Subject: Window cleaning robot

We mould and assemble small household appliances, and our retail customers are asking for a window cleaning robot for flats where the outside of the glass can't be reached safely. Please design one for 50,000 a year, at a factory cost below 45 dollars.

It has to work on upright panes, wet or dry, framed or frameless, and must not drive off a bare edge. At work it must fit within 250 x 250 mm and stand no more than 70 mm off the glass, because many windows have bars or shutters. It may weigh 1.5 kg at most. We want it to climb at 70 mm/s or faster and to clean to within 15 mm of a straight frame. People can finish the corners by hand.

It should wet the glass itself, whichever way it is heading, for 15 minutes on one filling. Refilling must need no tools and leave the cloth on. The user starts it by a button or an infrared remote control, and it speaks its warnings.

If the mains fail, it must stay where it is for at least 15 minutes. It will also hang on our 5 mm safety rope, whose attachment must take a 300 N jerk. Its handle must take 85 N when someone pulls the robot off the pane.

Our boxed adapter gives 24 V, 3 A (72 W) through a 5.5 x 2.1 mm barrel plug with an M8 x 0.75 locking nut. Plastics that carry the motors or the battery must be UL 94 V-0.

Two limits on our side: our moulding tools can have no more than four side cores, and the line is staffed by people trained in a day, so a lead in the wrong socket must not destroy anything.

## Design

**What the pane asks for**

I design for 1.3 kg, a weight of 13 N. The hard case is a climb on wet glass, with cloth drag and a hanging lead. The other cases are a mains failure, a bare edge, the 300 N jerk and the 85 N pull.

**Decisions**

1. **One vacuum chamber, with two tracks inside it.** Magnets need a second half behind the glass. Two turning pads fit the 250 mm limit at 125 mm each. With 20 mm wiping rims they leave two 85 mm chambers: 0.0113 m² x 2,600 Pa = 29 N. A square body with a 162 x 142 mm opening and a skirt outside it loads the floor over about 175 x 155 mm: 0.0271 x 2,600 = 71 N. The square also wipes straight along a frame.

2. **A fan sized for 2,600 Pa.** A 56 mm impeller at 25,000 rpm has a tip speed of 73 m/s, so 1.2 x 73² = 6,400 Pa, of which I need 40%. A 40 mm wheel at that speed gives half the pressure. The brushless motor carries the wheel directly and takes 35 W. A closed duct leads the damp exhaust under the main board to slots in the floor.

3. **A floating pad, so that the tracks keep the load.** A rigid cloth frame would share the vacuum force unpredictably. The pad plate moves 2 mm on four springs. On the glass these take 6 N, the four edge feelers 3 N and the silicone skirt's lip 2 N, which leaves 60 N on the tracks.

4. **Toothed belts with worm drives.** Weight is 13 N and drag 11 N (11 N of pressure at a friction of 1, without the suction under the cloth's rim). I allow 7 N for lead, rope and belt losses: 31 N. The 28-tooth wheel has a pitch radius of 13.4 mm, so each track needs 31 x 0.0134 / 2 = 0.21 N m.
   - A 6 W brushed motor gives 8 mN m. Through 24 x 2 x 2.5 = 120 to 1, at an estimated 39%, that is 0.37 N m. I rate the axis at 0.3 and let the current limit cap it at 0.48.
   - At 7,200 rpm the wheel turns once a second: 28 x 3 mm = 84 mm/s.
   - Spur gears alone would be more efficient but need a brake. The single-start worm's lead angle is 4.8 degrees, so the load can't drive it back.
   - At the peak, the bush beside the output gear carries about 60 N on 6 x 3.5 mm, or 3 MPa, before belt tension. Sintered bronze takes about 10 MPa.
   - The left unit is the right one turned end for end. One set of tools serves both, which the cost aim demands.

5. **Feelers for bare edges.** A pressure sensor alone reacts only when the chamber is already leaking. A sprung acetal plunger in each corner drops off the edge and moves out of a light gate. Along the tracks it sits 97.5 mm from the middle, and the chamber ends at 71 mm. That leaves 26.5 mm, less up to 3 mm while its cone slides off the edge: about 0.3 s at full speed. Its 3 mm cone is higher than its 2.6 mm drop, so it rides back onto the pane. Frames are found by the rise in track current.

6. **Pumped spray from both flanks.** Gravity feed fails as the robot turns. A 65 ml tank has a felt wick along its four walls, covering both outlets. Each side has a solenoid pump and two nozzles, and only the unwiped side sprays, at 0.06 ml a second. The filler faces the glass and is reached through an opening in cloth and plate.

7. **A battery sized by the fan.** 14.8 V x 0.9 Ah = 13.3 Wh. With 35 W for the fan and about 4 W for the electronics, that lasts 20 minutes. Diodes change over without a gap.

8. **A power budget within the adapter.** Fan 35 W, both tracks at their limit 2 x 0.44 x 24 = 21 W, one pump 3 W and charging 4.5 W make 64 W. The electronics bring it to about 68 W.

9. **A handle that lies flat.** A fixed grip with finger room would use up the 70 mm. The TPU strap's feet slide 4.8 mm each, so the arch opens to about 21 mm when lifted.

10. **A steel pin for the rope.** The pocket leaves 8 mm round a 4 mm stainless pin, enough for the 5 mm rope. With 16 mm between the middles of its seats, 300 x 16 / 4 / 6.28 = 191 MPa. The plastic seats see 300 / (2 x 6 x 4) = 6 MPa with the rope in the middle, and up to about 9 MPa with it at one end of the pocket.

**How the pieces are made**

- Chassis, cover, track hoods and bases, fan case, lid and duct, feeler retainers: moulded PC-ABS V0. The chassis has grooves all round, a rope pocket and a socket niche, which use all four side cores. Its floor is 2.2 mm thick, and 1.6 mm in the beds of the foam seals.
- Button, pad plate and spray elbows: moulded ABS. Button ring, window and belt wheels: PC. Nozzles: PC-ABS.
- Gears: moulded, acetal running against PA6. Worm: turned brass.
- Impeller and shroud: PA6-GF30, welded together and balanced on the rotor by cutting into a land.
- Tank and lid: PP, welded. Strap: TPU. Bumpers and feelers: acetal.
- Skirt and filler cap: pressed silicone. Cloth, wick, gaskets and foam pads: die cut.
- Axles and shoulder screws: cold-headed stainless. Springs: coiled stainless. Strap clamps and battery holder: stamped galvanised steel.
- Circuit boards: FR4, lacquered against damp.
- Bought: inserts, O-rings, hook and loop strips, motors, belts, bushes, pins, pumps, hoses, valves, battery, switch, socket, speaker, sensors, connectors, handset and all other screws.

**Leads that can't do harm**

Every lead ends in a keyed plug on the main board, and only leads that may be swapped without damage share a kind. The long ones run in notched ribs on the track hoods and in clips on the fan lid and cover. No lead crosses a moving joint. Hoses sit on barbs, and forks in the chassis hold the tees and valves.

**Assembly and service**

1. Build the track units, fan, tank, pumps and cover as groups.
2. Fit inserts, switch, rope pin, socket, feelers, bumpers and elbows to the chassis.
3. Lay in the seals, then screw in tracks, duct, fan, tank and pumps.
4. Add battery, hoses and boards, and plug in the leads.
5. Plug in the cover's looped leads and fix it with eight screws from below.
6. Add filler cap, springs, pad plate and cloth.

For service, the cloth pulls off the plate's hook strips. The cover screws are then reached through the pad plate.

**Check against the brief**

The buyer's answer on turning room holds up the release.

- 250 x 250 mm: missed when it turns. The robot itself fits when it stands square, 224.6 mm over the nozzles by 219 mm over the bumpers. Turning on the spot, it sweeps a circle of 300 mm, which misses the limit. It has to turn to meet the side frames with its bumpers, since near square its nozzles touch first, so I ask the buyer whether 300 mm can be kept free for turning. If not, a smaller layout that turns within 250 mm has to be worked out, which the model doesn't have. The adapter's plug and the rope stick out at the lower edge, where 250 - 219 = 31 mm is left; the plug and its lead's bend have to be measured against that.
- 70 mm: met, 63.1 mm from free feeler tip to strap at rest.
- 1.5 kg: met at the design mass of 1.3 kg; to be weighed.
- 70 mm/s: met by the gearing, 84 mm/s. Grip is to be tested, since 31 N on 60 N needs a friction of 0.52 on wet glass. Half the suction under the cloth's rim (0.019 m² x 1,300 Pa, less 11 N on the plate's upper side) would add 14 N of drag, for 0.75. That pressure has to be measured and, if so high, vented through plate and cloth outside the skirt.
- Bare edges: stopping within 23 mm is to be tested.
- Within 15 mm of a frame: met above, at 2.5 mm. At the sides it is 10.3 mm if the steering keeps the nozzles 5 mm clear, which is to be tested. Below it is 2.5 mm only where the frame passes under the rope and the plug, which leave the wall 17 mm or more above the glass; deeper frames are to be tested. They meet the plug first, so I expect a miss as long as the robot drives upright. Given the room to turn, the controller sends it head down there, so that its upper edge wipes to (219 over the bumpers - 214 over the cloth) / 2 = 2.5 mm; how rope and lead follow is to be tested.
- Water for 15 minutes: a full tank gives 65 / 0.06 = 18 minutes, but the wick may hold some back, and has to shrink if it keeps more than 11 ml; to be tested, as is spray in every heading.
- Refilling with the cloth on, without tools: met, with 18 mm for a finger on each side of the cap's fin.
- Button and spoken warnings: met. For remote control the robot has the infrared receiver; the bought 38 kHz handset on two AAA cells isn't in the model yet and has to be added. It starts the robot and stops tracks and pumps, but never the fan.
- 15 minutes without mains: met with a fresh, full battery, 20 minutes; holding on wet glass is to be tested. The adapter's 24 V keep the pack idle, so an aged one could fall short unnoticed. Before each run, while the user still holds the robot and the pressure sensor finds no suction, the controller therefore cuts them off with a switch on the main board, lets the pack drive the fan and refuses to start unless it can last 15 minutes. The switch closes by itself if the pack gives out. How well the test foretells 15 minutes is to be checked on aged packs.
- Rope, 300 N: not shown. The pin's 191 MPa reaches the yield point of soft stainless 303, about 190 MPa, so it has to be a cold-worked pin with a stated, higher one; the chassis round it is to be tested.
- Handle, 85 N: to be tested. The strap itself sees about 2 MPa, and 6.5 MPa at its pegs.
- Adapter and plug: the plug is met by a 5.5 x 2.1 mm socket with an M8 x 0.75 thread. The power is 68 of 72 W by calculation, which leaves little in hand; to be measured.
- V-0: met if the grade is rated at 1.1 mm, the tips of the thinnest ribs. The moulded pieces that carry motors or battery are PC-ABS V0, and the pad under the pack is soft silicone foam rated V-0. The cover is PC-ABS V0 too, at some cost, since plain ABS would put an unrated plastic right above the pack.
- Four side cores: met, one for each chassis wall and no more than four in any other tool. Safe plugs: met as to damage, since only like leads share a kind. Swapped corner leads would misplace an edge, so the line has to check each feeler.
- 45 dollars: not shown; the pieces have to be priced before release. Shared track pieces, moulded gears, brushed track motors and two identical pumps serve it.

Trade-offs, of which the misting stays open: the nozzles stand 2.8 mm beyond the bumpers, so lanes beside a frame rely on steering and are driven dry. The controller first mists that glass from a run 55 mm further in. The spray lands about 40 mm out from the nozzles, so it falls 5 + 55 - 40 = 20 mm from the frame. That is 5 mm short of the 15 mm, so this run has to move out to 50 mm or less; to be tested. The main switch also cuts the battery, so switching off on the pane ends the suction. It faces the glass, out of reach there, but a long press on the button also stops the fan. The controller ignores that press while the pressure sensor finds suction, and slows the fan to cap the suction at 2,600 Pa, so that the strap pulls the robot off against 71 N plus the cloth's own suction, which may use up the 85 N and has to be worked out. Uncapped, a well-sealed fan may reach half of the 6,400 Pa: 0.0271 x 3,200 = 87 N, more than the strap's 85 N.

design.py (build123d, millimetres) builds the pieces and their assembly, and ends with product, the parts list, where each made piece names the folder of its shop programs. Its other words: bodies: what moves as one, the first standing still; joins: how the copies of a body hold; joints: a tree, each at 0 in the pose drawn; holds_by: the pair that keeps a setting, or hand, or load; stops: copies that meet at the end of a range; couples: gears, screws, belts and cables; followers: pushed along until they touch; rolls: how it runs on the floor; springs: their two ends; cables: drawn only; order: each copy with the way it comes from, and how far; show: about six seconds of the product at work; stands: false if it is held, hung or bolted down; along: threaded on before the wire is fixed; tube: a soft hose that may be pinched shut; bends: pressed aside as the other moves; in_place: wound, tied or threaded where it sits; yearly: how many are made in a year; spec: the ratings, loads, sizes and flows of such a product; drives: what moves each axis. Part 1 of 3:

FILE: design.py
"""Square tracked window cleaning robot with a vacuum fan and four spray nozzles.

Pieces are drawn in the robot's own axes: X across the face, Y along the strap toward the button,
Z away from the glass, zero at the free face of the cloth. The assembly stands them upright.
"""

import functools
import math

from build123d import *


# ---- General
DRAFT = 0.6
WALL, COVER_T = 2.2, 2.5
BOSS_D, PILOT_D, CLEAR_D = 6.6, 2.4, 3.4  # for 3 mm thread-forming screws
SMALL_BOSS_D, SMALL_PILOT_D, SMALL_CLEAR_D = 5, 1.8, 2.6  # for 2.3 mm thread-forming screws
LEAD_IN = 0.3
FOAM_T, FOAM_GAP = 2, 1.4  # pad, free and squeezed
SEAL_T, SEAL_BED = 3, 0.6  # sponge seals, squeezed to 2 mm in a bed in the deck
CORD, CORD_GAP, GLAND_DEPTH = 1.5, 1.2, 2  # O-rings, free and squeezed
SHEAR, SHEAR_DEPTH, DIRECTOR_H = 0.25, 1.2, 0.3  # what melts in the ultrasonic welds: a shear joint's interference and depth, an energy director's height

# ---- Chassis
SIDE, CORNER_R = 216, 17
FLOOR_Z, SEAM_Z = 12, 44
DECK_Z = FLOOR_Z + WALL
RIM = 1.9
GROOVE_ZS, GROOVE_W, GROOVE_DEPTH = (22.5, 32.5), 3, 0.5
GRILLE_Z, GRILLE_R, GRILLE_HOLE = 7.5, 24, 2.2
GRILLE_RINGS = ((4.5, 6), (8.5, 12), (12.5, 18), (16.5, 24), (20.5, 30))  # radius and holes
VENT_W, VENT_L, VENT_PITCH = 2.5, 11, 5.5  # cooling and drain slots
WELLS = [(sx * x, sy * y) for x, y in ((78, 97.5), (96.8, 38)) for sx in (1, -1) for sy in (1, -1)]  # cover screws
WELL_D, WELL_BORE, WELL_TOP = 10.4, 6.8, 30
RIB_T, RIB_H, TIE_TOP, KEEL_T, KEEL_Z = 1.3, 4, 26, 1.6, 5
ANCHOR_Y, ANCHOR_W, ANCHOR_Z, ANCHOR_H = -101, 20, 18, 10  # rope pocket, 8 mm clear round the pin
ANCHOR_PIN, ANCHOR_BOSS_D = (4, 22), 8.4
ANCHOR_BACK, ANCHOR_TOP = ANCHOR_Y + ANCHOR_W / 2, FLOOR_Z + ANCHOR_PIN[1]
JACK_X, JACK_Z, JACK_HOLE, JACK_SINK, JACK_L, JACK_LOCK = -26, 31, 8.2, 6, 13, (2, 7)  # the plug's nut takes the thread between these heights
NICHE_W, NICHE_TOP, JACK_SEAT = 16, 38.3, JACK_SINK + WALL - SIDE / 2
ROCKER_AT, ROCKER_TAB, ROCKER_H = (0, -53), 3.5, 17
TAP_AT, TAP_TOP, TAP_HOLE, SENSOR_PORT = (-28, -48), 20, 1.2, 3  # vacuum tap, into which the sensor's port is plugged

# ---- Cover
COVER_HALF, COVER_R, COVER_LIP_Z = 105.9, 14.9, 41
CROWN_R = 78.5
CUSHION = ((0, 0), (0.1, 2.4), (0.22, 4.5), (0.38, 6.6), (0.56, 8.5), (0.77, 10.2), (1, 11.7))  # share of the way to the crown, rise
DISH_R, DISH_RIM_Z, DISH_DEPTH = 80, 55.5, 5
SOUND_AT, SOUND_PITCH, SOUND_SLOT = (75.5, -75.5), 2.7, (2.2, 1.1)
SPEAKER_D, SPEAKER_T, SPEAKER_Z = 23, 4, 46.5
WINDOW_Y, WINDOW_SIZE, WINDOW_Z, WINDOW_SLOPE, LAMP_X, LAMP_HOLE = -97, (13, 7.2), 50.2, 25, 2.7, 3.2
WINDOW_SEAT_Z = 44.3
BUTTON_Y, RING_D, BUTTON_TOP = 55.5, 19.6, 54
RING_WALL = 1  # least wall in PC
RING_SEAT_Z, RING_FOOT_D, BUTTON_SEAT_Z, BUTTON_TRAVEL, SWITCH_H = 49.5, 22.6, 48.3, 1, 4.7  # the switch sits 0.3 pressed, which takes up the tolerances

# ---- Strap
STRAP_W, STRAP_T = 28.5, 2.5
STRAP_ARCH = ((40, 51.7), (-17, 61.5), (-73.3, 55.1))  # Y and Z of its outer face
STRAP_SLOT, STRAP_FOOT_Z, STRAP_FOOT, STRAP_PEG_X, STRAP_SCREW_X, STRAP_SCREW_OUT = 7.6, 43, 13.7, 10, 18.5, 4.2
STRAP_SLIDE, STRAP_PLAY = 4.8, 0.2  # both feet slide in when it is lifted, and the arch opens to 21 mm over the dish
STRAP_SCREW_YS = (STRAP_ARCH[0][0] + STRAP_SCREW_OUT, STRAP_ARCH[2][0] - STRAP_SCREW_OUT)
STRAP_SCREWS = [(x, y) for y in STRAP_SCREW_YS for x in (-STRAP_SCREW_X, STRAP_SCREW_X)]
STRAP_PEGS = [(x, y) for y in STRAP_SCREW_YS for x in (-STRAP_PEG_X, STRAP_PEG_X)]
CLAMP_SIZE, CLAMP_T, CLAMP_TOP = (45, 8), 1, STRAP_FOOT_Z - STRAP_T

# ---- Pad plate and cloth
PAD_SIDE, PAD_CUT_AT, PAD_CUT_R = 214, 101, 24.5
CLOTH_T = 5
PAD_Z = CLOTH_T  # the cloth lies on the plate all round, and seals on it
PAD_TOP, PAD_RIB_TOP = PAD_Z + WALL, PAD_Z + WALL + 1
PAD_TRAVEL = 2
CHAMBER, CHAMBER_R = (162, 142), 8
SKIRT_IN, SKIRT_FOOT, SKIRT_REACH, SKIRT_Z, SKIRT_LIP = 1.3, 2.2, 7.5, 6.6, 0.6
HOOK_SIZE, HOOK_T, LOOP_T = (40, 12), 0.9, 0.6
HOOKS = [(sx * 50, sy * 93, 0) for sx in (1, -1) for sy in (1, -1)] + [(sx * 97, 0, 90) for sx in (1, -1)]
PAD_POSTS = [(sx * 97, sy * 58) for sx in (1, -1) for sy in (1, -1)]
CUP_D, CUP_BORE, CUP_Z, CUP_TOP = 10.8, 7.7, 10.4, 12.2
# Of 71 N of vacuum at 2600 Pa, the pad springs take 6 N, the feelers 3 and the skirt 2: the tracks keep 60
PAD_SPRING = dict(wire=0.4, outer=6.4, active_coils=6, free_length=17.5, fitted_length=10)
INSERT_Z = CUP_TOP + PAD_SPRING["fitted_length"]
SHOULDER_D, SHOULDER_HEAD, SHOULDER_THREAD, SHOULDER_KEY, SHOULDER_SOCKET = 4, (7, 2.4), 5, 2.5, 1.7
SHOULDER_L, SHOULDER_RELIEF = INSERT_Z - CUP_Z, (2.3, 1)

# ---- Corners
CORNER_AT = 97.5
CORNERS = [(CORNER_AT, CORNER_AT, 45), (-CORNER_AT, CORNER_AT, 135), (-CORNER_AT, -CORNER_AT, 225), (CORNER_AT, -CORNER_AT, 315)]
BUMPER_D, BUMPER_Z, BUMPER_H, BUMPER_BEVEL = 24, 3.4, 8.3, 0.6
POST_D, POST_BORE, POST_Z, TOWER_Z = 12.6, 9.6, 4.8, 20
FEELER_D, FEELER_TIP, FEELER_COLLAR_Z, FEELER_TRAVEL, FLAG_D, FLAG_TOP = 7, -1.6, 8, 3.6, 2.8, 23.9
FEELER_GATE_FLAT = 3.85  # from the axis; keeps the gate's stub off the tower's bore
FEELER_SPRING = dict(wire=0.4, outer=6.7, active_coils=7, free_length=14, fitted_length=10.5)
FEELER_SPRING_Z = TOWER_Z - FEELER_SPRING["fitted_length"]

# ---- Spray
# The nozzles on the flanks mist the next lane, which the cloth wipes on its way back, 100 mm further over. Only the pump on the
# unwiped side works, at one stroke of 0.06 ml a second; a lane beside a frame is driven dry, 5 mm clear of the nozzles, after a run
# 55 mm further in has misted it
NOZZLE_Y, NOZZLE_Z, NOZZLE_D, NOZZLE_TIP = 81, 8.4, 3.6, 112.3
COLLAR_X, COLLAR_W = 107.8, 7
NOZZLE_L, NOZZLE_BORE, DOME_D, DOME_Z = 8, 1.4, 1, 6.6
NOTCH_ANGLE, SPRAY_ANGLE, SLIT_W = 50, 10, 0.4  # a vee across the dome opens the slit; its flat fan lands about 40 mm out
NOZZLE_KEY, KEY_REACH, KEY_Z = (1, 1.5), 2.3, 2  # turns the fan toward the glass
ELBOW_X, ELBOW_EAR, EAR_T, ELBOW_TOP, ELBOW_BORE = 102.3, 7.6, 1.4, 20.5, 1.6
ELBOWS = [(sx * ELBOW_X, sy * NOZZLE_Y, 0 if sx > 0 else 180) for sx in (1, -1) for sy in (1, -1)]
ELBOW_SCREWS = [(math.copysign(ELBOW_X - ELBOW_EAR, x), y) for x, y, _ in ELBOWS]
HOSE_D, HOSE_BORE, HOSE_BEND, HOSE_Z, HOSE_HOLE = 4, 2.5, 10, 34, 5
SPIGOT_D, SPIGOT_BORE, SPIGOT_L, BARB_D, BARB_L, BARB_TIP = 2.8, 1, 5, 3.3, 2.4, 2.5
TANK_SIZE, TANK_Y, TANK_Z, TANK_TOP, TANK_WALL, LID_T = (143, 24), 91, 14.4, 40.5, 1.6, 1.8  # holds 65 ml
WICK_Z, WICK_T, WICK_W, WICK_SQUEEZE = 28, 10, 5.5, 0.3
TANK_FRONT, OUTLET_X, OUTLET_PAD = TANK_Y - TANK_SIZE[1] / 2, 34.5, 6
NECK_Y, NECK_D, NECK_BORE, NECK_Z = 92, 12, 9, 10.4
FILLER_WAY, GRIP_Z, TETHER_X, TETHER_Z, STUD_D = (40, 18), 3, 24, 9.4, 3
BREATHER_Y = 97
TANK_SCREWS = [(-42, 75), (42, 75)]
PUMP_X, PUMP_Y, PUMP_D, PUMP_L, PUMP_NOSE, PUMP_HOLES = 63, 65, 14, 30, 3, ((-9, 10), (9, 10))
PUMP_FOOT_Z, PUMP_TERMINALS = HOSE_Z - 0.5, (-12, -10)
PUMP_SCREWS = [(sx * PUMP_X + x, PUMP_Y + y) for sx in (1, -1) for x, y in PUMP_HOLES]
TEE_W, VALVE_D, VALVE_L, FORK_T = 5, 6, 10, 1.6
VALVE_Y = VALVE_L / 2 - PUMP_Y - TEE_W / 2
FORK_YS = (PUMP_Y - TEE_W / 2 - FORK_T / 2, VALVE_Y + VALVE_L / 2 + FORK_T / 2)

# ---- Track unit: x outward from the middle of the belt, y along it, z up from the axles
TRACK_X, AXLE_Z, AXLE_Y = 57, 17, 39
BELT_W, BELT_R, BELT_PITCH, BELT_TOOTH_R, BELT_TOOTH_H = 16, 16, 3, 0.85, 1.2  # HTD 3M
WHEEL_TEETH, WHEEL_R, WHEEL_HALF, HUB_HALF, FLANGE_R = 28, 13, 8.3, 9.4, 14.5
HEX_AF, HEX_HALF, SQUARE_AF, JOURNAL_D, JOURNAL_END, DRIVE_END = 7, HUB_HALF, 4.4, 5.97, 13.3, 20.4
BUSH_D, BUSH_BORE, BUSH_L, BUSH_FLANGE = 9, 6, 3, (11, 0.8)
WELL_HALF, WELL_R, HOOD_T, SEAT_END, BASE_DEPTH = 10.6, 17.5, 2, 13.8, 9
PLATE_SIZE, PLATE_T, BASE_T, GASKET_W = (40, 141), 2, 1.4, 3
OPENING_R, OPENING_Y, SUMP_R, SUMP_END = 16, 50.5, 12, 20.8
MOUNT_Y, MOUNT_EAR = 66.5, (-23.2, 23)  # the ear holds up the middle of the floor
MOUNT_HOLES = [(sx * OPENING_R, sy * MOUNT_Y) for sx in (1, -1) for sy in (1, -1)] + [MOUNT_EAR]
MOUNT_SCREWS = [(side * (TRACK_X + x), side * y) for side in (1, -1) for x, y in MOUNT_HOLES]
CLOSE_HOLES, HOOD_PEGS = [(0, -62.5), (0, 62.5)], [(-16.5, -22), (-16.5, 22)]
COMB_Y, LANES, LANE_Z = 32, (-6, 0, 6), 40  # lead guides

# ---- Gear train, 24 x 2 x 2.5 = 120 to 1; each gear as teeth, module, shift
OUTPUT_GEAR, OUTPUT_PINION = (30, 0.7, -0.35), (12, 0.7, 0.35)
MIDDLE_GEAR, MIDDLE_PINION = (36, 0.5, 0), (18, 0.5, 0)
WORM_WHEEL, WORM_PITCH_D, WORM_L = (24, 0.5, 0), 6, 10
THINNING, MESH_ANGLE, PIN_D, PIN_L, PIN_SEAT_D = 0.06, 35, 3, 22, 2.97
WORM_LEAD = math.pi * WORM_WHEEL[1]
WORM_D, WORM_ROOT_D = WORM_PITCH_D + 2 * WORM_WHEEL[1], WORM_PITCH_D - 2.5 * WORM_WHEEL[1]
WORM_GROOVE, WORM_BORE, KNURL_D = 0.34, 2, 2.04  # width at the root; press fit on the knurl of the motor shaft
CLUSTER_AT = (-AXLE_Y, (OUTPUT_GEAR[0] + OUTPUT_PINION[0]) * OUTPUT_GEAR[1] / 2)
MIDDLE_CENTRES = (MIDDLE_GEAR[0] + MIDDLE_PINION[0]) * MIDDLE_GEAR[1] / 2
WORM_WHEEL_AT = (CLUSTER_AT[0] + MIDDLE_CENTRES * math.cos(math.radians(MESH_ANGLE)), CLUSTER_AT[1] + MIDDLE_CENTRES * math.sin(math.radians(MESH_ANGLE)))
GEAR_START, GEAR_STEP, GEAR_END, MIDDLE_W, OUTPUT_W = 14.3, 20.8, 31.8, 3.5, 5.6  # faces along the pins
MOTOR_X, MOTOR_Y = 28.5, -15.3
MOTOR_Z = WORM_WHEEL_AT[1] - (WORM_WHEEL[0] * WORM_WHEEL[1] + WORM_PITCH_D) / 2
MOTOR_D, MOTOR_L, MOTOR_PILOT, MOTOR_HOLES, MOTOR_SHAFT, MOTOR_WALL = 27.7, 32.6, 10, 16, 2, 2.45  # size 365 can
MOTOR_CLEAR_D, ACCESS_D = 2.8, 6
BOX_END, BOX_FAR, BOX_TOP, BOX_T = 32.3, -51.2, 29.8, 1.6  # inside of the gearbox
WORM_RELIEF = 0.3  # in the gearbox's wall beside the worm

# ---- Fan
FAN_Z, FAN_TOP, FAN_T, FAN_LID_T, INLET_D = DECK_Z + FOAM_GAP, 30, 1.8, 2, 26
VOLUTE_R, VOLUTE_STEP, OUTLET_Y, TONGUE_X, TONGUE_R, FAN_PLAY = 30, 1.25, -32, 21, 3, 0.15
FAN_SCREW_R, FAN_SCREW_ANGLES = 41, (60, 120, 240, 285)
FAN_SCREWS = [(FAN_SCREW_R * math.cos(math.radians(a)), FAN_SCREW_R * math.sin(math.radians(a))) for a in FAN_SCREW_ANGLES]
IMPELLER_D, EYE_D, BLADES, BLADE_T, BLADE_Z, DISC_Z, DISC_T, SHROUD_T = 56, 22, 9, 1.3, 19.6, 25.6, 1.6, 1.7
WELD_GROOVE = (0.7, 22)  # depth and flank angle: it takes the blade's tip at its mouth, and is 0.2 a side tight at its floor
BLADE_CAMBER = ((13, 0), (20, 36), (26.4, 58))  # radius and angle
FOAM_RING = (54, 62)
BALANCE_LAND = (48, 54, 0.6)  # diameters and height
GUARD_R, GUARD_T, GUARD_TOP, GUARD_GAP = 21, 1.6, 47.8, 3.6  # keeps the leads and the cover off the rotor
DUCT_T, DUCT_XS, DUCT_TOP, DUCT_RAMP, DUCT_END = 1.3, (14.6, 36.3), 23.5, (-46, -60), -103  # takes the wet exhaust under the main board
DUCT_EAR_Z, DUCT_SCREWS, EXHAUST_Y, EXHAUST_SLOT = 20, [(10.5, -79), (40.5, -93)], -91.5, (19, 3.2)
FAN_SHAFT, FAN_FLAT, FAN_PILOT, FAN_PCD = 3, 1.2, 9, 19
FAN_MOTOR_SCREWS = [(FAN_PCD / 2 * math.cos(math.radians(a)), FAN_PCD / 2 * math.sin(math.radians(a))) for a in (90, 210, 330)]

# ---- Battery
BATTERY_SIZE, BATTERY_Y, BATTERY_Z = (60, 35, 20), 59.5, DECK_Z - SEAL_BED + FOAM_GAP
BATTERY_PAD = (BATTERY_SIZE[0] - 4, BATTERY_SIZE[1] - 4, 2)  # length, width and corner radius
BATTERY_TOP, HOLDER_X, HOLDER_SIZE, HOLDER_T = BATTERY_Z + BATTERY_SIZE[2], 33.6, (75, 8), 0.8
BATTERY_LEAD = (-28, 47, 42.5)  # where it leaves the pack, and the height at which it runs

# ---- Boards; a plug is X, Y, turn and kind
MAIN_Z, MAIN_T, BOARD_T = 24, 1.6, 1.2
MAIN_OUTLINE = [(-71, -103), (-37.5, -103), (-37.5, -87.5), (13.5, -87.5), (13.5, -103), (71, -103), (71, -67), (35, -67), (35, -62),
                (-11.5, -62), (-11.5, -43), (-35, -43), (-35, -67), (-71, -67)]
MAIN_SCREWS, MAIN_RESTS = [(-66, -98), (66, -98), (-16, -47.5), (11, -66.5)], [(-44.5, -78), (45.5, -78), (-12, -75)]
MAIN_PLUGS = {  # only leads that may be swapped without harm share a kind
    "supply": (-38, -73, 90, "Power plug 2"), "battery": (BATTERY_LEAD[0], -60, 90, "Power plug 3"),
    "fan": (-1, -66.5, 0, "Power plug 4"), "switch": (-19.5, -60, 90, "Power plug 5"),
    "left motor": (-TRACK_X - LANES[2], -85.5, 90, "Plug 5"), "right motor": (TRACK_X + LANES[2], -85.5, 90, "Plug 5"),
    "upper left": (-TRACK_X, -84, 90, "Plug 3"), "upper right": (TRACK_X, -84, 90, "Plug 3"),
    "lower left": (-67.5, -73, 90, "Plug 3"), "lower right": (67.5, -73, 90, "Plug 3"),
    "left pump": (-TRACK_X - LANES[0], -83, 90, "Plug 2"), "right pump": (TRACK_X + LANES[0], -83, 90, "Plug 2"),
    "button": (41, -81.5, 90, "Plug 6"), "lamp": (52, -97, 0, "Plug 4"), "speaker": (41, -70.5, 0, "Small plug 2"),
}
PITCHES = {"Power plug": 2.5, "Plug": 2, "Small plug": 1.5}
PLUG_H, SIDE_PLUG_H, SIDE_PLUG_REACH = 7.5, 4.8, 5.5
BUTTON_BOARD_Z = 44.7
BUTTON_OUTLINE = [(-22, 49), (22, 49), (22, 76), (-22, 76)]
BUTTON_SCREWS, BUTTON_PLUG = [(-17.5, BUTTON_Y), (17.5, BUTTON_Y)], (17, 67)
CLIP_X, CLIP_YS, UNDER_BUTTON = 30, (45, -5, -55), BUTTON_BOARD_Z - SIDE_PLUG_H / 2  # the cover holds the button's lead
LAMP_BOARD_Z = 41.8
LAMP_OUTLINE = [(-16, -102), (26, -102), (26, -88), (-16, -88)]
LAMP_SCREWS, LAMP_PLUG = [(-12, WINDOW_Y), (12, WINDOW_Y)], (21, -95)
CORNER_BOARD_Z = 33  # its x runs outward along the diagonal from the feeler
CORNER_OUTLINE = [(-22, -7.5), (1.5, -7.5), (4, -6), (4, 6), (1.5, 7.5), (-22, 7.5)]
CORNER_SCREW, CORNER_PEG, CORNER_PLUG = (-10, 3.8), (-10, -4.2), (-17.5, 0)


# ---- Shared features

def level(z):
    return Plane.XY.offset(z)


def rod(d, z0, z1):
    return Solid.make_cylinder(d / 2, abs(z1 - z0), level(min(z0, z1)))


def post(d, z0, z1, draft=DRAFT):
    """A round boss or core, d across at z0, that narrows toward z1."""
    h = abs(z1 - z0)
    return Solid.make_cone(d / 2, d / 2 - h * math.tan(math.radians(draft)), h, Plane((0, 0, z0), z_dir=(0, 0, z1 - z0)))


def pilot(d, z0, z1):
    """A hole from z0 to z1 with a lead-in at z0."""
    return rod(d, z0, z1) + post(d + 2 * LEAD_IN, z0, z0 + math.copysign(LEAD_IN, z1 - z0), 45)


def cored(d, z0, z1):
    """A drafted hole for a thread-forming screw, with a lead-in at z0."""
    return post(d + 0.06, z0, z1, 0.5) + post(d + 2 * LEAD_IN, z0, z0 + math.copysign(LEAD_IN, z1 - z0), 45)


def drawn(sketch, z0, z1, draft=DRAFT):
    """A sketch at z0, drawn to z1 with draft."""
    solid = Solid.extrude_taper(sketch.face(), (0, 0, abs(z1 - z0)), draft)
    return Pos(0, 0, z0) * (solid if z1 > z0 else solid.mirror(Plane.XY))


def oblong(width, height, r, at=(0, 0)):
    with BuildSketch() as s:
        with Locations(at):
            RectangleRounded(width, height, r)
    return s.sketch


def span(x0, x1, y0, y1, r=0.5):
    return oblong(x1 - x0, y1 - y0, r, ((x0 + x1) / 2, (y0 + y1) / 2))


def slot(length, width, at=(0, 0), turn=0):
    with BuildSketch() as s:
        with Locations(at):
            SlotOverall(length, width, rotation=turn)
    return s.sketch


def placed(spots):
    return [Pos(x, y) * Rot(0, 0, turn) for x, y, turn in spots]


def at_corners(point):
    return [tuple((place * Pos(*point)).position)[:2] for place in placed(CORNERS)]


def spigot(z0, z1):
    """A shank with a barb at z1, over which the hose is stretched by a third."""
    barb_z = z1 - math.copysign(BARB_L, z1 - z0)
    return rod(SPIGOT_D, z0, barb_z) + post(BARB_D, barb_z, z1, math.degrees(math.atan((BARB_D - BARB_TIP) / 2 / BARB_L)))


def notch(width, x, y, z, way=1):
    """The room of a lead or hose that lies along y at x and z, open toward that way along z."""
    depth = 12
    return Plane.XZ.location * Pos(x, z + way * (depth - width) / 2, -y - 1.5) * Solid.extrude(slot(depth, width, turn=90).face(), (0, 0, 3))


# ---- Cover, strap, button and window

def cushion_outline(share, z, inset):
    """Four side arcs and four corner arcs, on the way from the rounded square to the round crown."""
    half = (COVER_HALF - inset) * (1 - share) + CROWN_R * share
    diagonal = ((COVER_HALF - COVER_R) * math.sqrt(2) + COVER_R - inset) * (1 - share) + CROWN_R * share
    turn = math.radians(22 * share)
    r, centre = COVER_R - inset, COVER_HALF - COVER_R
    if share:
        between = (diagonal - half) / ((math.sqrt(2) - 1) * math.sin(turn) - 1 + math.cos(turn))
        r, centre = half - between * (1 - math.cos(turn) + math.sin(turn)), between * math.sin(turn)
    x, y, tip = centre + r * math.cos(turn), centre + r * math.sin(turn), diagonal / math.sqrt(2)
    side = Edge.make_three_point_arc((x, -y, z), (half, 0, z), (x, y, z)) if share else Edge.make_line((x, -y, z), (x, y, z))
    corner = Edge.make_three_point_arc((x, y, z), (tip, tip, z), (y, x, z))
    return Wire([edge.rotate(Axis.Z, a) for a in (0, 90, 180, 270) for edge in (side, corner)])


@functools.cache
def cushion(depth, bottom):
    """The cover's form at that depth under its skin, carried down to bottom."""
    inset, edge_z, dish_z = 0.8 * depth, SEAM_Z - 0.55 * depth, DISH_RIM_Z - DISH_DEPTH - depth
    sphere = (DISH_R**2 + DISH_DEPTH**2) / (2 * DISH_DEPTH)
    with BuildPart() as form:
        add(Solid.make_loft([cushion_outline(share, SEAM_Z + rise - depth * (0.55 + 0.45 * share), inset) for share, rise in CUSHION]))
        with BuildSketch(Plane.XZ):
            with BuildLine():
                bowl = RadiusArc((0, dish_z), (SIDE / 2, dish_z + sphere - math.sqrt(sphere**2 - SIDE**2 / 4)), -sphere)
                Polyline(bowl @ 1, (0, (bowl @ 1).Y), bowl @ 0)
            make_face()
        revolve(axis=Axis.Z, mode=Mode.SUBTRACT)
        add(drawn(oblong(2 * (COVER_HALF - inset), 2 * (COVER_HALF - inset), COVER_R - inset), edge_z, bottom, 0 if depth else 2))
    return form.part


def strap_slots():
    (top, _), _, (low, _) = STRAP_ARCH
    half = STRAP_W / 2 + 0.2
    return span(-half, half, top + 0.2 - STRAP_SLOT, top + 0.2), span(-half, half, low - 0.2, low - 0.2 + STRAP_SLOT)


@functools.cache
def make_cover():
    high = DISH_RIM_Z + 2
    with BuildPart() as inside:  # bosses and seats
        with Locations(*WELLS):
            add(post(BOSS_D + 0.2, high, WELL_TOP))
        for y, z in (CLUSTER_AT, WORM_WHEEL_AT):  # ribs that keep the gear pins in
            with PolarLocations(0, 2):
                add(drawn(span(TRACK_X + BOX_END + BOX_T + 0.3, WELLS[4][0], y - 0.8, y + 0.8), high, AXLE_Z + z - 1.2))
        with Locations(*STRAP_SCREWS):
            add(post(BOSS_D - 0.2, high, CLAMP_TOP))
        for x, y in STRAP_PEGS:  # the strap slides on the pegs, between these ribs and its clamp
            add(Pos(x, y) * post(CLEAR_D + 0.1, high, CLAMP_TOP - CLAMP_T))
            add(drawn(oblong(STRAP_SCREW_X - STRAP_PEG_X, KEEL_T, 0.3, (math.copysign(STRAP_SCREW_X + STRAP_PEG_X, x) / 2, y)), high, STRAP_FOOT_Z + STRAP_PLAY))
        for y in CLIP_YS:
            add(drawn(oblong(6.4, RIB_T + 0.2, 0.3, (CLIP_X, y)), high, UNDER_BUTTON - 2))
        with Locations(*BUTTON_SCREWS):
            add(post(SMALL_BOSS_D, high, BUTTON_BOARD_Z + BOARD_T))
        with Locations(*LAMP_SCREWS):
            add(post(SMALL_BOSS_D, high, LAMP_BOARD_Z + BOARD_T))
        with Locations((0, BUTTON_Y)):
            add(post(RING_FOOT_D + 0.2, high, RING_SEAT_Z))
        add(drawn(slot(WINDOW_SIZE[0] + 3, WINDOW_SIZE[1] + 3, (0, WINDOW_Y)), high, WINDOW_SEAT_Z))
        with Locations(SOUND_AT):
            add(post(SPEAKER_D + 3, high, SPEAKER_Z - 1))
            add(post(SPEAKER_D - 1.2, SPEAKER_Z - 2, high + 1), mode=Mode.SUBTRACT)
            add(rod(SPEAKER_D + 0.2, SPEAKER_Z - 2, SPEAKER_Z), mode=Mode.SUBTRACT)
    with BuildPart() as cover:
        add(cushion(0, COVER_LIP_Z))
        add(cushion(COVER_T, COVER_LIP_Z - 1), mode=Mode.SUBTRACT)
        add([boss & cushion(COVER_T / 2, WELL_TOP - 1) for boss in inside.solids()])
        with Locations(*WELLS):
            add(cored(PILOT_D, WELL_TOP, SEAM_Z + 1.5), mode=Mode.SUBTRACT)
        with Locations(*STRAP_SCREWS):
            add(cored(PILOT_D, CLAMP_TOP, CLAMP_TOP + 9.7), mode=Mode.SUBTRACT)
        with Locations(*BUTTON_SCREWS):
            add(cored(SMALL_PILOT_D, BUTTON_BOARD_Z + BOARD_T, BUTTON_BOARD_Z + 6.6), mode=Mode.SUBTRACT)
        with Locations(*LAMP_SCREWS):
            add(cored(SMALL_PILOT_D, LAMP_BOARD_Z + BOARD_T, LAMP_BOARD_Z + 6.6), mode=Mode.SUBTRACT)
        with Locations((0, BUTTON_Y)):
            add(post(RING_D + 0.25, RING_SEAT_Z - 1, high), mode=Mode.SUBTRACT)
        add(drawn(slot(WINDOW_SIZE[0] + 0.3, WINDOW_SIZE[1] + 0.3, (0, WINDOW_Y)), WINDOW_SEAT_Z - 1, high), mode=Mode.SUBTRACT)
        add([drawn(opening, SEAM_Z, high) for opening in strap_slots()], mode=Mode.SUBTRACT)
        add([notch(2.6, CLIP_X, y, UNDER_BUTTON, -1) for y in CLIP_YS], mode=Mode.SUBTRACT)
        with BuildSketch(level(SPEAKER_Z)):
            with Locations(SOUND_AT):
                with GridLocations(SOUND_PITCH, SOUND_PITCH, 3, 3):
                    SlotOverall(*SOUND_SLOT, rotation=45)
        extrude(amount=high - SPEAKER_Z, mode=Mode.SUBTRACT)
    return cover.part


def strap_profile(depth):
    """The strap's side view at that depth under its outer face, from foot to foot."""
    (top, top_z), (mid, mid_z), (low, low_z) = STRAP_ARCH
    foot, lean = STRAP_FOOT_Z - depth, 0.3
    upper = [(top + STRAP_FOOT, foot), (top + lean - depth, foot), (top - depth, top_z - 0.72 * depth)]
    lower = [(low + depth, low_z - 0.76 * depth), (low - lean + depth, foot), (low - STRAP_FOOT, foot)]
    return upper, (mid, mid_z - depth), lower


def make_strap():
    with BuildPart() as strap:
        with BuildSketch(Plane.YZ):
            with BuildLine():
                faces = [strap_profile(depth) for depth in (0, STRAP_T)]
                for upper, crown, lower in faces:
                    Polyline(*upper)
                    ThreePointArc(upper[-1], crown, lower[0])
                    Polyline(*lower)
                Line(faces[0][0][0], faces[1][0][0])
                Line(faces[0][2][-1], faces[1][2][-1])
            make_face()
        extrude(amount=STRAP_W / 2, both=True)
        add(drawn(oblong(STRAP_W, SIDE, 1), STRAP_FOOT_Z - STRAP_T, STRAP_ARCH[1][1] + 1), mode=Mode.INTERSECT)
        with BuildSketch(level(STRAP_FOOT_Z)):
            with Locations(*[(x, y + math.copysign(STRAP_SLIDE / 2, y)) for x, y in STRAP_PEGS]):
                SlotCenterToCenter(STRAP_SLIDE, CLEAR_D + 0.1, rotation=90)
        extrude(amount=-STRAP_T, mode=Mode.SUBTRACT)
    return strap.part


def steel_strip(size, thickness, hole_d, *hole_xs):
    with BuildPart() as strip:
        with BuildSketch():
            RectangleRounded(*size, 1.5)
            with Locations(*[(side * x, 0) for x in hole_xs for side in (1, -1)]):
                Circle(hole_d / 2, mode=Mode.SUBTRACT)
        extrude(amount=thickness)
    return strip.part


def make_strap_clamp():
    return steel_strip(CLAMP_SIZE, CLAMP_T, CLEAR_D, STRAP_PEG_X, STRAP_SCREW_X)


def make_button_ring():
    foot_z = BUTTON_BOARD_Z + BOARD_T
    with BuildPart() as ring:
        add(post(RING_FOOT_D, foot_z, RING_SEAT_Z))
        add(post(RING_D, RING_SEAT_Z, BUTTON_TOP))
        add(post(RING_FOOT_D - 2.4, foot_z, BUTTON_SEAT_Z), mode=Mode.SUBTRACT)
        add(post(RING_D - 2 * RING_WALL, BUTTON_SEAT_Z, BUTTON_TOP), mode=Mode.SUBTRACT)
        chamfer(ring.edges().group_by(Axis.Z)[-1].sort_by(SortBy.RADIUS)[-1], LEAD_IN)
    return ring.part


def make_button():
    d, rim_z = RING_D - 2 * RING_WALL - 0.4, BUTTON_SEAT_Z - 1.1
    with BuildPart() as button:
        add(post(d, rim_z, BUTTON_TOP + 0.1))
        fillet(button.edges().sort_by(Axis.Z)[-1], 0.4)
        add(rod(RING_FOOT_D - 3, rim_z, BUTTON_SEAT_Z))
        add(post(d - 2.6, rim_z, BUTTON_TOP - 1.4), mode=Mode.SUBTRACT)
        add(post(2.6, BUTTON_TOP - 1, BUTTON_BOARD_Z + BOARD_T + SWITCH_H))
    return button.part


def make_window():
    foot_z = LAMP_BOARD_Z + BOARD_T
    with BuildPart() as window:
        add(drawn(slot(*WINDOW_SIZE), foot_z, DISH_RIM_Z))
        split(bisect_by=Plane((0, 0, WINDOW_Z)).rotated((WINDOW_SLOPE, 0, 0)), keep=Keep.BOTTOM)
        add(drawn(slot(WINDOW_SIZE[0] + 2.4, WINDOW_SIZE[1] + 2.4), foot_z, WINDOW_SEAT_Z))
        with Locations((-LAMP_X, 0), (LAMP_X, 0)):
            add(post(LAMP_HOLE, foot_z, DISH_RIM_Z), mode=Mode.SUBTRACT)
            add(rod(4.1, foot_z, foot_z + 1.2), mode=Mode.SUBTRACT)
    return window.part


# ---- Chassis

def track_opening(more=0.0):
    """The hole in the floor under a track unit, with its bay for the output gear."""
    with BuildSketch() as s:
        SlotCenterToCenter(2 * OPENING_Y, 2 * (OPENING_R + more), rotation=90)
        add(span(0, SUMP_END + 2.2 + more, -AXLE_Y - SUMP_R - 2.2 - more, -AXLE_Y + SUMP_R + 2.2 + more, 1 + more))
    return s.sketch


TRACK_PLACES = [Pos(TRACK_X, 0, AXLE_Z), Rot(0, 0, 180) * Pos(TRACK_X, 0, AXLE_Z)]
HOLDER_SCREWS = [(-HOLDER_X, BATTERY_Y), (HOLDER_X, BATTERY_Y)]
# Screw posts on the deck: places, diameter, pilot, top
POSTS = [(FAN_SCREWS, BOSS_D, PILOT_D, FAN_TOP - FAN_LID_T), (TANK_SCREWS, BOSS_D + 0.2, PILOT_D, TANK_TOP), (MAIN_SCREWS, BOSS_D, PILOT_D, MAIN_Z),
         (PUMP_SCREWS, SMALL_BOSS_D, SMALL_PILOT_D, PUMP_FOOT_Z), (HOLDER_SCREWS, SMALL_BOSS_D + 0.4, SMALL_PILOT_D, BATTERY_TOP),
         (at_corners(CORNER_SCREW), SMALL_BOSS_D + 0.2, SMALL_PILOT_D, CORNER_BOARD_Z), (DUCT_SCREWS, SMALL_BOSS_D, SMALL_PILOT_D, DUCT_EAR_Z)]
LOWER_WALL = Plane.XZ.offset(SIDE / 2)


def anchor_plan(more, front):
    """The rope pocket's outline, with a round back that leads the rope's end round the pin."""
    r = ANCHOR_W / 2 + more
    with BuildSketch() as s:
        with BuildLine():
            back = ThreePointArc((r, ANCHOR_Y), (0, ANCHOR_Y + r), (-r, ANCHOR_Y))
            Polyline(back @ 1, (-r, front), (r, front), back @ 0)
        make_face()
    return s.sketch


def rope_pocket():
    mouth = LOWER_WALL * drawn(oblong(ANCHOR_W, ANCHOR_H, 2, (0, ANCHOR_Z + ANCHOR_H / 2)), 0, -ANCHOR_W)
    return mouth & drawn(anchor_plan(0.1, -SIDE), FLOOR_Z, SEAM_Z, 0)


def socket_niche():
    return LOWER_WALL * (drawn(span(JACK_X - NICHE_W / 2, JACK_X + NICHE_W / 2, DECK_Z + 0.2, NICHE_TOP, 2), 0, -JACK_SINK) + Pos(JACK_X, JACK_Z) * rod(JACK_HOLE, 0, -JACK_SINK - WALL - 1))


def chassis_room():
    """The room inside the chassis, less all that stands on the deck."""
    root, inner = FLOOR_Z + 1, SIDE - 2 * RIM
    with BuildPart() as pocket:
        add(drawn(oblong(BATTERY_SIZE[0] + 3.6, BATTERY_SIZE[1] + 3.6, 2.5, (0, BATTERY_Y)), root, DECK_Z + 11))
        add(drawn(oblong(BATTERY_SIZE[0] + 0.8, BATTERY_SIZE[1] + 0.8, 1.2, (0, BATTERY_Y)), DECK_Z + 12, root - 1), mode=Mode.SUBTRACT)
    with BuildPart() as room:
        add(drawn(oblong(inner, inner, CORNER_R - RIM), SEAM_Z, DECK_Z, 0.8))
        add(pocket.part, mode=Mode.SUBTRACT)
        for places, d, _, top in POSTS:
            with Locations(*places):
                add(post(d, root, top), mode=Mode.SUBTRACT)
        with Locations(*MAIN_RESTS):
            add(post(3, root, MAIN_Z), mode=Mode.SUBTRACT)
        with Locations(*at_corners(CORNER_PEG)):
            add([post(3.6, root, CORNER_BOARD_Z), post(2, CORNER_BOARD_Z, CORNER_BOARD_Z + 2)], mode=Mode.SUBTRACT)
        with Locations(*MOUNT_SCREWS):
            add(post(5.6, root, AXLE_Z - BASE_T), mode=Mode.SUBTRACT)
        with Locations(*ELBOW_SCREWS):
            add(post(SMALL_BOSS_D, root, DECK_Z + 2.6), mode=Mode.SUBTRACT)
        with Locations(*WELLS):
            add(post(WELL_D, root, WELL_TOP), mode=Mode.SUBTRACT)
        with Locations(*PAD_POSTS):
            add([post(CUP_D + 4, root, CUP_TOP + PAD_TRAVEL + 2.4), post(WELL_D, root, INSERT_Z + 1.8), post(8, root, INSERT_Z + 7.6)], mode=Mode.SUBTRACT)
        with Locations(*placed(CORNERS)):
            add(drawn(slot(POST_D + 4, POST_D, (2, 0)), root, TOWER_Z + 1.8), mode=Mode.SUBTRACT)
        with Locations(TAP_AT):
            add(post(SENSOR_PORT + 5.4, root, TAP_TOP), mode=Mode.SUBTRACT)
        add([drawn(anchor_plan(WALL, -SIDE / 2 - 3), root, ANCHOR_Z + ANCHOR_H + WALL),
             drawn(slot(2 * ANCHOR_BOSS_D, ANCHOR_BOSS_D + 0.6, (0, ANCHOR_Y - ANCHOR_BOSS_D / 2 + 0.3), 90), root, ANCHOR_TOP + WALL)], mode=Mode.SUBTRACT)
        add(drawn(span(JACK_X - NICHE_W / 2 - WALL, JACK_X + NICHE_W / 2 + WALL, -SIDE / 2, JACK_SEAT + 0.14), root, NICHE_TOP + WALL), mode=Mode.SUBTRACT)
        for x, y in [(side * ELBOW_X, y) for side in (1, -1) for y in FORK_YS]:  # forks that hold the tees and valves
            add(drawn(oblong(9.4, FORK_T, 0.3, (x + math.copysign(0.7, x), y)), root, HOSE_Z + 2, 0.55) - notch(HOSE_D, x, y, HOSE_Z), mode=Mode.SUBTRACT)
        sill = span(TONGUE_X - FAN_T + DUCT_T + 0.2, DUCT_XS[1] - DUCT_T - 0.2, OUTLET_Y - 0.1 - RIB_T, OUTLET_Y - 0.1, 0.3)
        add(drawn(sill, root, FAN_Z + FAN_T), mode=Mode.SUBTRACT)  # it fills the duct's mouth below the fan
        for sy in (1, -1):  # deck ribs
            add([drawn(oblong(RIB_T, 20, 0.3, (sx * PAD_POSTS[0][0], sy * 48)), root, DECK_Z + RIB_H) for sx in (1, -1)], mode=Mode.SUBTRACT)
        with PolarLocations(0, 2):  # ties from the side walls to the outer edges of the track openings
            for y, start in ((WELLS[4][1], PLATE_SIZE[0] / 2), (-WELLS[4][1], BOX_END + BOX_T + 2)):
                add(drawn(span(TRACK_X + start + 0.6, SIDE / 2, y - KEEL_T / 2, y + KEEL_T / 2, 0.3), root, TIE_TOP), mode=Mode.SUBTRACT)
        add([drawn(span(x0, x1, -82 - RIB_T / 2, -82 + RIB_T / 2, 0.3), root, DECK_Z + RIB_H) for x0, x1 in ((-86, DUCT_XS[0] - 0.2), (DUCT_XS[1] + 0.2, 86))], mode=Mode.SUBTRACT)
        add([drawn(span(x - RIB_T / 2, x + RIB_T / 2, -SIDE / 2, -72, 0.3), root, DECK_Z + RIB_H) for x in (-WELLS[0][0], WELLS[0][0])], mode=Mode.SUBTRACT)
        add(drawn(span(-RIB_T / 2, RIB_T / 2, ANCHOR_BACK, -72, 0.3), root, DECK_Z + RIB_H), mode=Mode.SUBTRACT)
    return room.part


def vents():
    """Slots in the floor, outside the skirt: the duct's mouth, then those that cool and drain the housing."""
    with BuildSketch() as s:
        with Locations((sum(DUCT_XS) / 2, EXHAUST_Y)):
            with GridLocations(EXHAUST_SLOT[1] + 1.8, 0, 4, 1):
                SlotOverall(*EXHAUST_SLOT, rotation=90)
        with Locations((-40, -92)):
            with GridLocations(VENT_PITCH, 0, 8, 1):
                SlotOverall(VENT_L, VENT_W, rotation=90)
        with Locations((-97.5, 0), (97.5, 0)):
            with GridLocations(0, VENT_PITCH, 1, 9):
                SlotOverall(VENT_L, VENT_W)
    return s.sketch


@functools.cache
def make_chassis():
    groove_angle = math.degrees(math.atan(2 * GROOVE_DEPTH / GROOVE_W))
    wide = oblong(SIDE + 2 * GROOVE_DEPTH, SIDE + 2 * GROOVE_DEPTH, CORNER_R + GROOVE_DEPTH)
    with BuildPart() as groove:
        Box(SIDE + 10, SIDE + 10, 2 * GROOVE_W)
        add([drawn(wide, -GROOVE_W, 0, groove_angle), drawn(wide, GROOVE_W, 0, groove_angle)], mode=Mode.SUBTRACT)
    with BuildPart() as chassis:
        with BuildSketch(level(FLOOR_Z)):
            RectangleRounded(SIDE, SIDE, CORNER_R)
        extrude(amount=SEAM_Z - FLOOR_Z)
        chamfer(chassis.edges().group_by(Axis.Z)[-1], 1)
        chamfer(chassis.edges().group_by(Axis.Z)[0], 0.4)
        with Locations(*[(0, 0, z) for z in GROOVE_ZS]):
            add(groove.part, mode=Mode.SUBTRACT)
        add(chassis_room(), mode=Mode.SUBTRACT)

        # Under the floor: intake dish, bumper posts, bosses
        add(post(2 * GRILLE_R + 7, FLOOR_Z, GRILLE_Z, 35))
        add(post(2 * GRILLE_R + 4.6, DECK_Z, GRILLE_Z + 2, 35), mode=Mode.SUBTRACT)
        add(post(4, GRILLE_Z, POST_Z, 5))  # stub of the sprue
        with Locations((0, NECK_Y)):  # collar round the tank's neck, and the stud of the cap's tether
            add([post(NECK_D + 6, FLOOR_Z, NECK_Z + 0.2), Pos(TETHER_X, 0) * post(STUD_D, FLOOR_Z, TETHER_Z)])
        with Locations(*placed(CORNERS)):
            add(post(POST_D, FLOOR_Z, POST_Z))
            add([post(POST_BORE, POST_Z, FEELER_SPRING_Z + FEELER_TRAVEL), post(FEELER_SPRING["outer"] + 0.9, POST_Z, TOWER_Z)], mode=Mode.SUBTRACT)
            add(rod(FLAG_D + 0.2, TOWER_Z, TOWER_Z + 2), mode=Mode.SUBTRACT)
        with PolarLocations(TRACK_X, 2):  # keels along the track openings
            edge = OPENING_R + 0.4
            keels = [span(-edge - KEEL_T, -edge, -MOUNT_Y, MOUNT_Y, 0.3), span(edge, edge + KEEL_T, SUMP_R + 2.6 - AXLE_Y, MOUNT_Y, 0.3),
                     span(MOUNT_EAR[0], -edge - 0.4, MOUNT_EAR[1] - KEEL_T / 2, MOUNT_EAR[1] + KEEL_T / 2, 0.3)]
            add([drawn(keel, FLOOR_Z, KEEL_Z) for keel in keels])
        with Locations(*MOUNT_SCREWS):
            add(post(BOSS_D, FLOOR_Z, KEEL_Z + 1.5))
            add(cored(PILOT_D, AXLE_Z - BASE_T, KEEL_Z + 3.2), mode=Mode.SUBTRACT)
        with Locations(*ELBOW_SCREWS):
            add(post(SMALL_BOSS_D, FLOOR_Z, NOZZLE_Z + EAR_T))
            add(cored(SMALL_PILOT_D, NOZZLE_Z + EAR_T, DECK_Z + 1), mode=Mode.SUBTRACT)

        # Cores of the posts and towers
        for places, outer, d, top in POSTS:
            bottom = top - 3.8 * d
            with Locations(*places):
                add(cored(d, top, bottom), mode=Mode.SUBTRACT)
                if bottom > DECK_Z + 2:
                    add(post(outer - 2.6, FLOOR_Z, bottom - 1.5), mode=Mode.SUBTRACT)
        with Locations(*WELLS):
            add([post(WELL_BORE, FLOOR_Z, WELL_TOP - 2), rod(CLEAR_D, WELL_TOP - 2, WELL_TOP)], mode=Mode.SUBTRACT)
        with Locations(*PAD_POSTS):
            add([post(CUP_D + 0.8, FLOOR_Z, CUP_TOP + PAD_TRAVEL + 0.6), post(WELL_BORE + 0.2, FLOOR_Z, INSERT_Z), rod(4, INSERT_Z, INSERT_Z + 6)], mode=Mode.SUBTRACT)

        # Beds of the seals and of the battery's pad, and openings in the floor
        with BuildSketch(level(DECK_Z)):
            Circle(FOAM_RING[1] / 2 + 0.3)
            with PolarLocations(TRACK_X, 2):
                add(track_opening(GASKET_W + 0.4))
            add(offset(oblong(*BATTERY_PAD, (0, BATTERY_Y)), 0.3, mode=Mode.PRIVATE))
        extrude(amount=-SEAL_BED, mode=Mode.SUBTRACT)
        with BuildSketch(level(GRILLE_Z)):
            for r, count in GRILLE_RINGS:
                with PolarLocations(r, count):
                    Circle(GRILLE_HOLE / 2)
        extrude(amount=DECK_Z - GRILLE_Z, mode=Mode.SUBTRACT)
        with BuildSketch(level(FLOOR_Z)):
            add(vents())
            with PolarLocations(TRACK_X, 2):
                add(track_opening())
            with Locations(*placed(ELBOWS)):
                Circle(HOSE_HOLE / 2)
            with Locations(ROCKER_AT):
                Rectangle(19, 12.7)  # cut-out of a KCD1 rocker switch
        extrude(amount=WALL, mode=Mode.SUBTRACT)
        with Locations((0, NECK_Y)):
            add([rod(NECK_D + 0.4, NECK_Z, DECK_Z), pilot(NECK_D + 2 * CORD_GAP, DECK_Z, DECK_Z - GLAND_DEPTH)], mode=Mode.SUBTRACT)
        with Locations(TAP_AT):
            add([rod(TAP_HOLE, FLOOR_Z, DECK_Z), post(SENSOR_PORT + 0.7, TAP_TOP, DECK_Z - 0.2), pilot(SENSOR_PORT + 2 * CORD_GAP, TAP_TOP, TAP_TOP - GLAND_DEPTH)], mode=Mode.SUBTRACT)

        # Lower wall: rope pocket, cored from below, with the pin's blind hole; niche of the supply socket
        boss = Pos(0, ANCHOR_Y) * post(ANCHOR_BOSS_D, ANCHOR_Z, FLOOR_Z - 1)
        add([rope_pocket(), socket_niche(), drawn(anchor_plan(0, ANCHOR_Y - 2), FLOOR_Z, ANCHOR_Z - WALL) - boss], mode=Mode.SUBTRACT)
        with Locations((0, ANCHOR_Y)):
            add(pilot(ANCHOR_PIN[0] - 0.04, FLOOR_Z, ANCHOR_TOP), mode=Mode.SUBTRACT)
    return chassis.part


# ---- Pad plate, skirt and cloth

def pad_outline(inset=0.0):
    with BuildSketch() as s:
        Rectangle(PAD_SIDE - 2 * inset, PAD_SIDE - 2 * inset)
        with GridLocations(2 * PAD_CUT_AT, 2 * PAD_CUT_AT, 2, 2):
            Circle(PAD_CUT_R + inset, mode=Mode.SUBTRACT)
        fillet(s.vertices(), 4 - inset)
    return s.sketch


def chamber(more=0.0):
    return oblong(CHAMBER[0] + 2 * more, CHAMBER[1] + 2 * more, CHAMBER_R + more)


def filler_way():
    return slot(*FILLER_WAY, (0, NECK_Y))


def make_pad_plate():
    with BuildPart() as plate:
        with BuildSketch(level(PAD_Z)):
            add(pad_outline())
        extrude(amount=PAD_RIB_TOP - PAD_Z - 0.2)
        with BuildSketch(level(PAD_TOP)):
            add(pad_outline(1.5))
        extrude(amount=WALL, mode=Mode.SUBTRACT)
        with BuildSketch(level(PAD_TOP)):  # channel of the skirt
            add(chamber(2 * SKIRT_IN + SKIRT_FOOT))
        extrude(amount=PAD_RIB_TOP - PAD_TOP)
        with BuildSketch(level(SKIRT_Z)):
            add(chamber(SKIRT_IN + SKIRT_FOOT))
            add(chamber(SKIRT_IN), mode=Mode.SUBTRACT)
        extrude(amount=WALL, mode=Mode.SUBTRACT)
        add(drawn(chamber(), PAD_RIB_TOP, PAD_Z, 1), mode=Mode.SUBTRACT)
        with Locations(*PAD_POSTS):  # spring cups
            add(post(CUP_D, PAD_TOP, CUP_TOP))
            add([post(CUP_BORE, PAD_Z, CUP_Z), pilot(SHOULDER_D + 0.6, CUP_Z, CUP_TOP)], mode=Mode.SUBTRACT)
        with GridLocations(2 * PAD_POSTS[0][0], 140, 2, 2):  # travel stops
            add(post(3, PAD_TOP, FLOOR_Z - PAD_TRAVEL))
        with Locations((0, ANCHOR_Y)):  # keeps the anchor pin in
            add(post(3, PAD_TOP, FLOOR_Z - PAD_TRAVEL - 0.3))
        with BuildSketch(level(PAD_TOP)):  # wall behind the beds
            with Locations(*placed(HOOKS)):
                RectangleRounded(HOOK_SIZE[0] + 4, HOOK_SIZE[1] + 4, 4)
        extrude(amount=PAD_RIB_TOP - PAD_TOP)
        with BuildSketch(level(PAD_Z)):  # ways to the filler cap and the cover screws
            add(filler_way())
            add([slot(14, 7, (x + math.copysign(3.5, x), y)) for x, y in WELLS[:4]])
            with Locations(*WELLS[4:]):
                Circle(3.5)
        extrude(amount=PAD_RIB_TOP - PAD_Z, mode=Mode.SUBTRACT)
        with BuildSketch(level(PAD_Z)):  # beds in which hooks and loops lie flush
            with Locations(*placed(HOOKS)):
                RectangleRounded(HOOK_SIZE[0] + 0.6, HOOK_SIZE[1] + 0.6, 2.3)
        extrude(amount=LOOP_T + HOOK_T, mode=Mode.SUBTRACT)
    return plate.part


def round_chamber(points):
    """A section, given as distance out from the chamber's edge and Z, swept all round it."""
    with BuildPart() as ring:
        with BuildSketch(Plane.XZ):
            Polygon(*[(CHAMBER[0] / 2 + out, z) for out, z in points], align=None)
        sweep(path=chamber().wire())
    return ring.part


def make_skirt():  # its foot is squeezed into the channel; the vacuum draws its lip against the floor
    a, b, top = SKIRT_IN - 0.2, SKIRT_IN + SKIRT_FOOT + 0.2, PAD_RIB_TOP + 0.1
    across = SKIRT_LIP * math.sqrt(2)
    return round_chamber([(a, SKIRT_Z), (b, SKIRT_Z), (b, top), (SKIRT_REACH, FLOOR_Z - SKIRT_LIP / 2), (SKIRT_REACH, FLOOR_Z + 0.2), (SKIRT_REACH - 0.4, FLOOR_Z + 0.2), (b - across, top), (a, top)])


def make_cloth():
    with BuildPart() as cloth:
        with BuildSketch():
            add(pad_outline())
            add([chamber(), filler_way()], mode=Mode.SUBTRACT)
        extrude(amount=CLOTH_T)
    return cloth.part

def make_shoulder_screw():
    with BuildPart() as screw:
        add([rod(SHOULDER_HEAD[0], 0, SHOULDER_HEAD[1]), rod(SHOULDER_D, 0, -SHOULDER_L), rod(SHOULDER_RELIEF[0], 0, -SHOULDER_L - SHOULDER_RELIEF[1])])
        add(rod(3, -SHOULDER_L - SHOULDER_RELIEF[1], -SHOULDER_L - SHOULDER_THREAD))
        chamfer(screw.edges().sort_by(Axis.Z)[-1], 0.4)
        chamfer(screw.edges().sort_by(Axis.Z)[0], LEAD_IN)
        with BuildSketch(level(SHOULDER_HEAD[1])):
            RegularPolygon(SHOULDER_KEY / 2, 6, major_radius=False)
        extrude(amount=-SHOULDER_SOCKET, mode=Mode.SUBTRACT)
    return screw.part


def coil(spring):
    with BuildPart() as tube:
        with BuildSketch():
            Circle(spring["outer"] / 2)
            Circle(spring["outer"] / 2 - spring["wire"], mode=Mode.SUBTRACT)
        extrude(amount=spring["fitted_length"])
    return tube.part


def make_pad_spring():
    return coil(PAD_SPRING)


# ---- Corners

def make_feeler_spring():
    return coil(FEELER_SPRING)


def make_bumper():
    top = BUMPER_Z + BUMPER_H
    with BuildPart() as bumper:
        add(post(BUMPER_D, BUMPER_Z, top))
        fillet(bumper.edges().sort_by(Axis.Z)[-1], 1.5)
        chamfer(bumper.edges().sort_by(Axis.Z)[0], BUMPER_BEVEL)
        add(post(BUMPER_D - 4.4, BUMPER_Z, top - 2), mode=Mode.SUBTRACT)
        add(post(POST_D + 3.6, top - 1, POST_Z + 0.2))
        add([post(POST_D + 0.4, top, BUMPER_Z), post(POST_D + 1, top, top - 0.5, 45)], mode=Mode.SUBTRACT)
    return bumper.part


def make_retainer():
    with BuildPart() as retainer:
        add([rod(POST_D + 3, BUMPER_Z, POST_Z), post(POST_BORE - 0.04, POST_Z, FEELER_COLLAR_Z)])
        chamfer(retainer.edges().sort_by(Axis.Z)[-1], LEAD_IN)
        add(post(FEELER_D + 0.4, BUMPER_Z, FEELER_COLLAR_Z), mode=Mode.SUBTRACT)
        with BuildSketch(Plane.XZ):  # energy director
            with Locations(((POST_D + POST_BORE) / 4, POST_Z)):
                Polygon((-DIRECTOR_H, 0), (DIRECTOR_H, 0), (0, DIRECTOR_H), align=None)
        revolve(axis=Axis.Z)
    return retainer.part


def make_feeler():  # its cone is higher than its drop, so it rides back over the edge of the pane
    cone = 3
    with BuildPart() as feeler:
        add(post(FEELER_D, FEELER_COLLAR_Z, FEELER_TIP))
        chamfer(feeler.edges().sort_by(Axis.Z)[0], cone)
        fillet(feeler.edges().sort_by(Axis.Z)[0], 0.6)
        with BuildSketch(level(FEELER_COLLAR_Z)):
            add(flatted(POST_BORE - 0.7, FEELER_GATE_FLAT))
        extrude(amount=FEELER_SPRING_Z - FEELER_COLLAR_Z)
        add(post(FEELER_D - 2, FEELER_SPRING_Z, FEELER_TIP + cone + 1), mode=Mode.SUBTRACT)
        add(post(FLAG_D, FEELER_TIP + cone + 1, FLAG_TOP))
        chamfer(feeler.edges().sort_by(Axis.Z)[-1], LEAD_IN)
    return feeler.part


# ---- Spray

def make_elbow():
    """Its origin is where the riser meets the nozzle's axis."""
    face, floor = COLLAR_X - ELBOW_X, FLOOR_Z - NOZZLE_Z
    collar = span(face - 2, face, -COLLAR_W / 2, COLLAR_W / 2, 0.3)
    with BuildPart() as elbow:
        add([drawn(collar, 0, floor), drawn(collar, 0, floor - COLLAR_W)])
        with Locations(Plane.YZ):
            add(rod(5.8, -1.6, face - 1))
        add([post(HOSE_HOLE + 1.2, 0, floor), post(HOSE_HOLE - 0.2, floor, floor + WALL), spigot(floor + WALL, ELBOW_TOP - NOZZLE_Z)])
        add(drawn(slot(ELBOW_EAR + 4, 6.2, (-ELBOW_EAR / 2 - 1.1, 0)), 0, EAR_T))
        with Locations((-ELBOW_EAR, 0)):
            add(rod(SMALL_CLEAR_D, 0, EAR_T), mode=Mode.SUBTRACT)
        add(post(SPIGOT_BORE + 0.1, ELBOW_TOP - NOZZLE_Z, 0, 0.5), mode=Mode.SUBTRACT)
        with Locations(Plane.YZ):
            add([pilot(NOZZLE_D + 0.06, face, NOZZLE_TIP - NOZZLE_L - ELBOW_X), rod(ELBOW_BORE, -0.7, face)], mode=Mode.SUBTRACT)
        with Locations((face, 0, KEY_REACH / 2 + 0.3)):
            Box(2 * NOZZLE_KEY[1] + 0.2, NOZZLE_KEY[0] + 0.2, KEY_REACH, mode=Mode.SUBTRACT)
    return elbow.part


def nozzle_bore():
    with BuildPart() as bore:
        with BuildSketch(Plane.XZ):
            with BuildLine():
                wall = Polyline((0, DOME_Z + DOME_D / 2), (0, 0), (NOZZLE_BORE / 2, 0), (DOME_D / 2, DOME_Z))
                RadiusArc(wall @ 1, wall @ 0, -DOME_D / 2)
            make_face()
        revolve(axis=Axis.Z)
    return bore.part


def make_nozzle():
    """A flat-fan tip along z; the fan leans toward -y, which is toward the glass."""
    with BuildPart() as nozzle:
        add([post(NOZZLE_D, KEY_Z, NOZZLE_L), post(NOZZLE_D, KEY_Z, 0, 2)])
        fillet(nozzle.edges().sort_by(Axis.Z)[-1], 1.6)
        with Locations((0, KEY_REACH / 2, KEY_Z + NOZZLE_KEY[1] / 2)):
            Box(NOZZLE_KEY[0], KEY_REACH, NOZZLE_KEY[1])
        add(nozzle_bore(), mode=Mode.SUBTRACT)
        with BuildSketch(Plane.YZ):
            root = Vector(0, DOME_Z + 0.05)
            Polygon(root, *[root + Vector(0, NOZZLE_D).rotate(Axis.Z, SPRAY_ANGLE + side * NOTCH_ANGLE / 2) for side in (-1, 1)], align=None)
        extrude(amount=NOZZLE_D, both=True, mode=Mode.SUBTRACT)
    return nozzle.part


def tank_outline(inset):
    return oblong(TANK_SIZE[0] - 2 * inset, TANK_SIZE[1] - 2 * inset, 4.5 - inset, (0, TANK_Y))
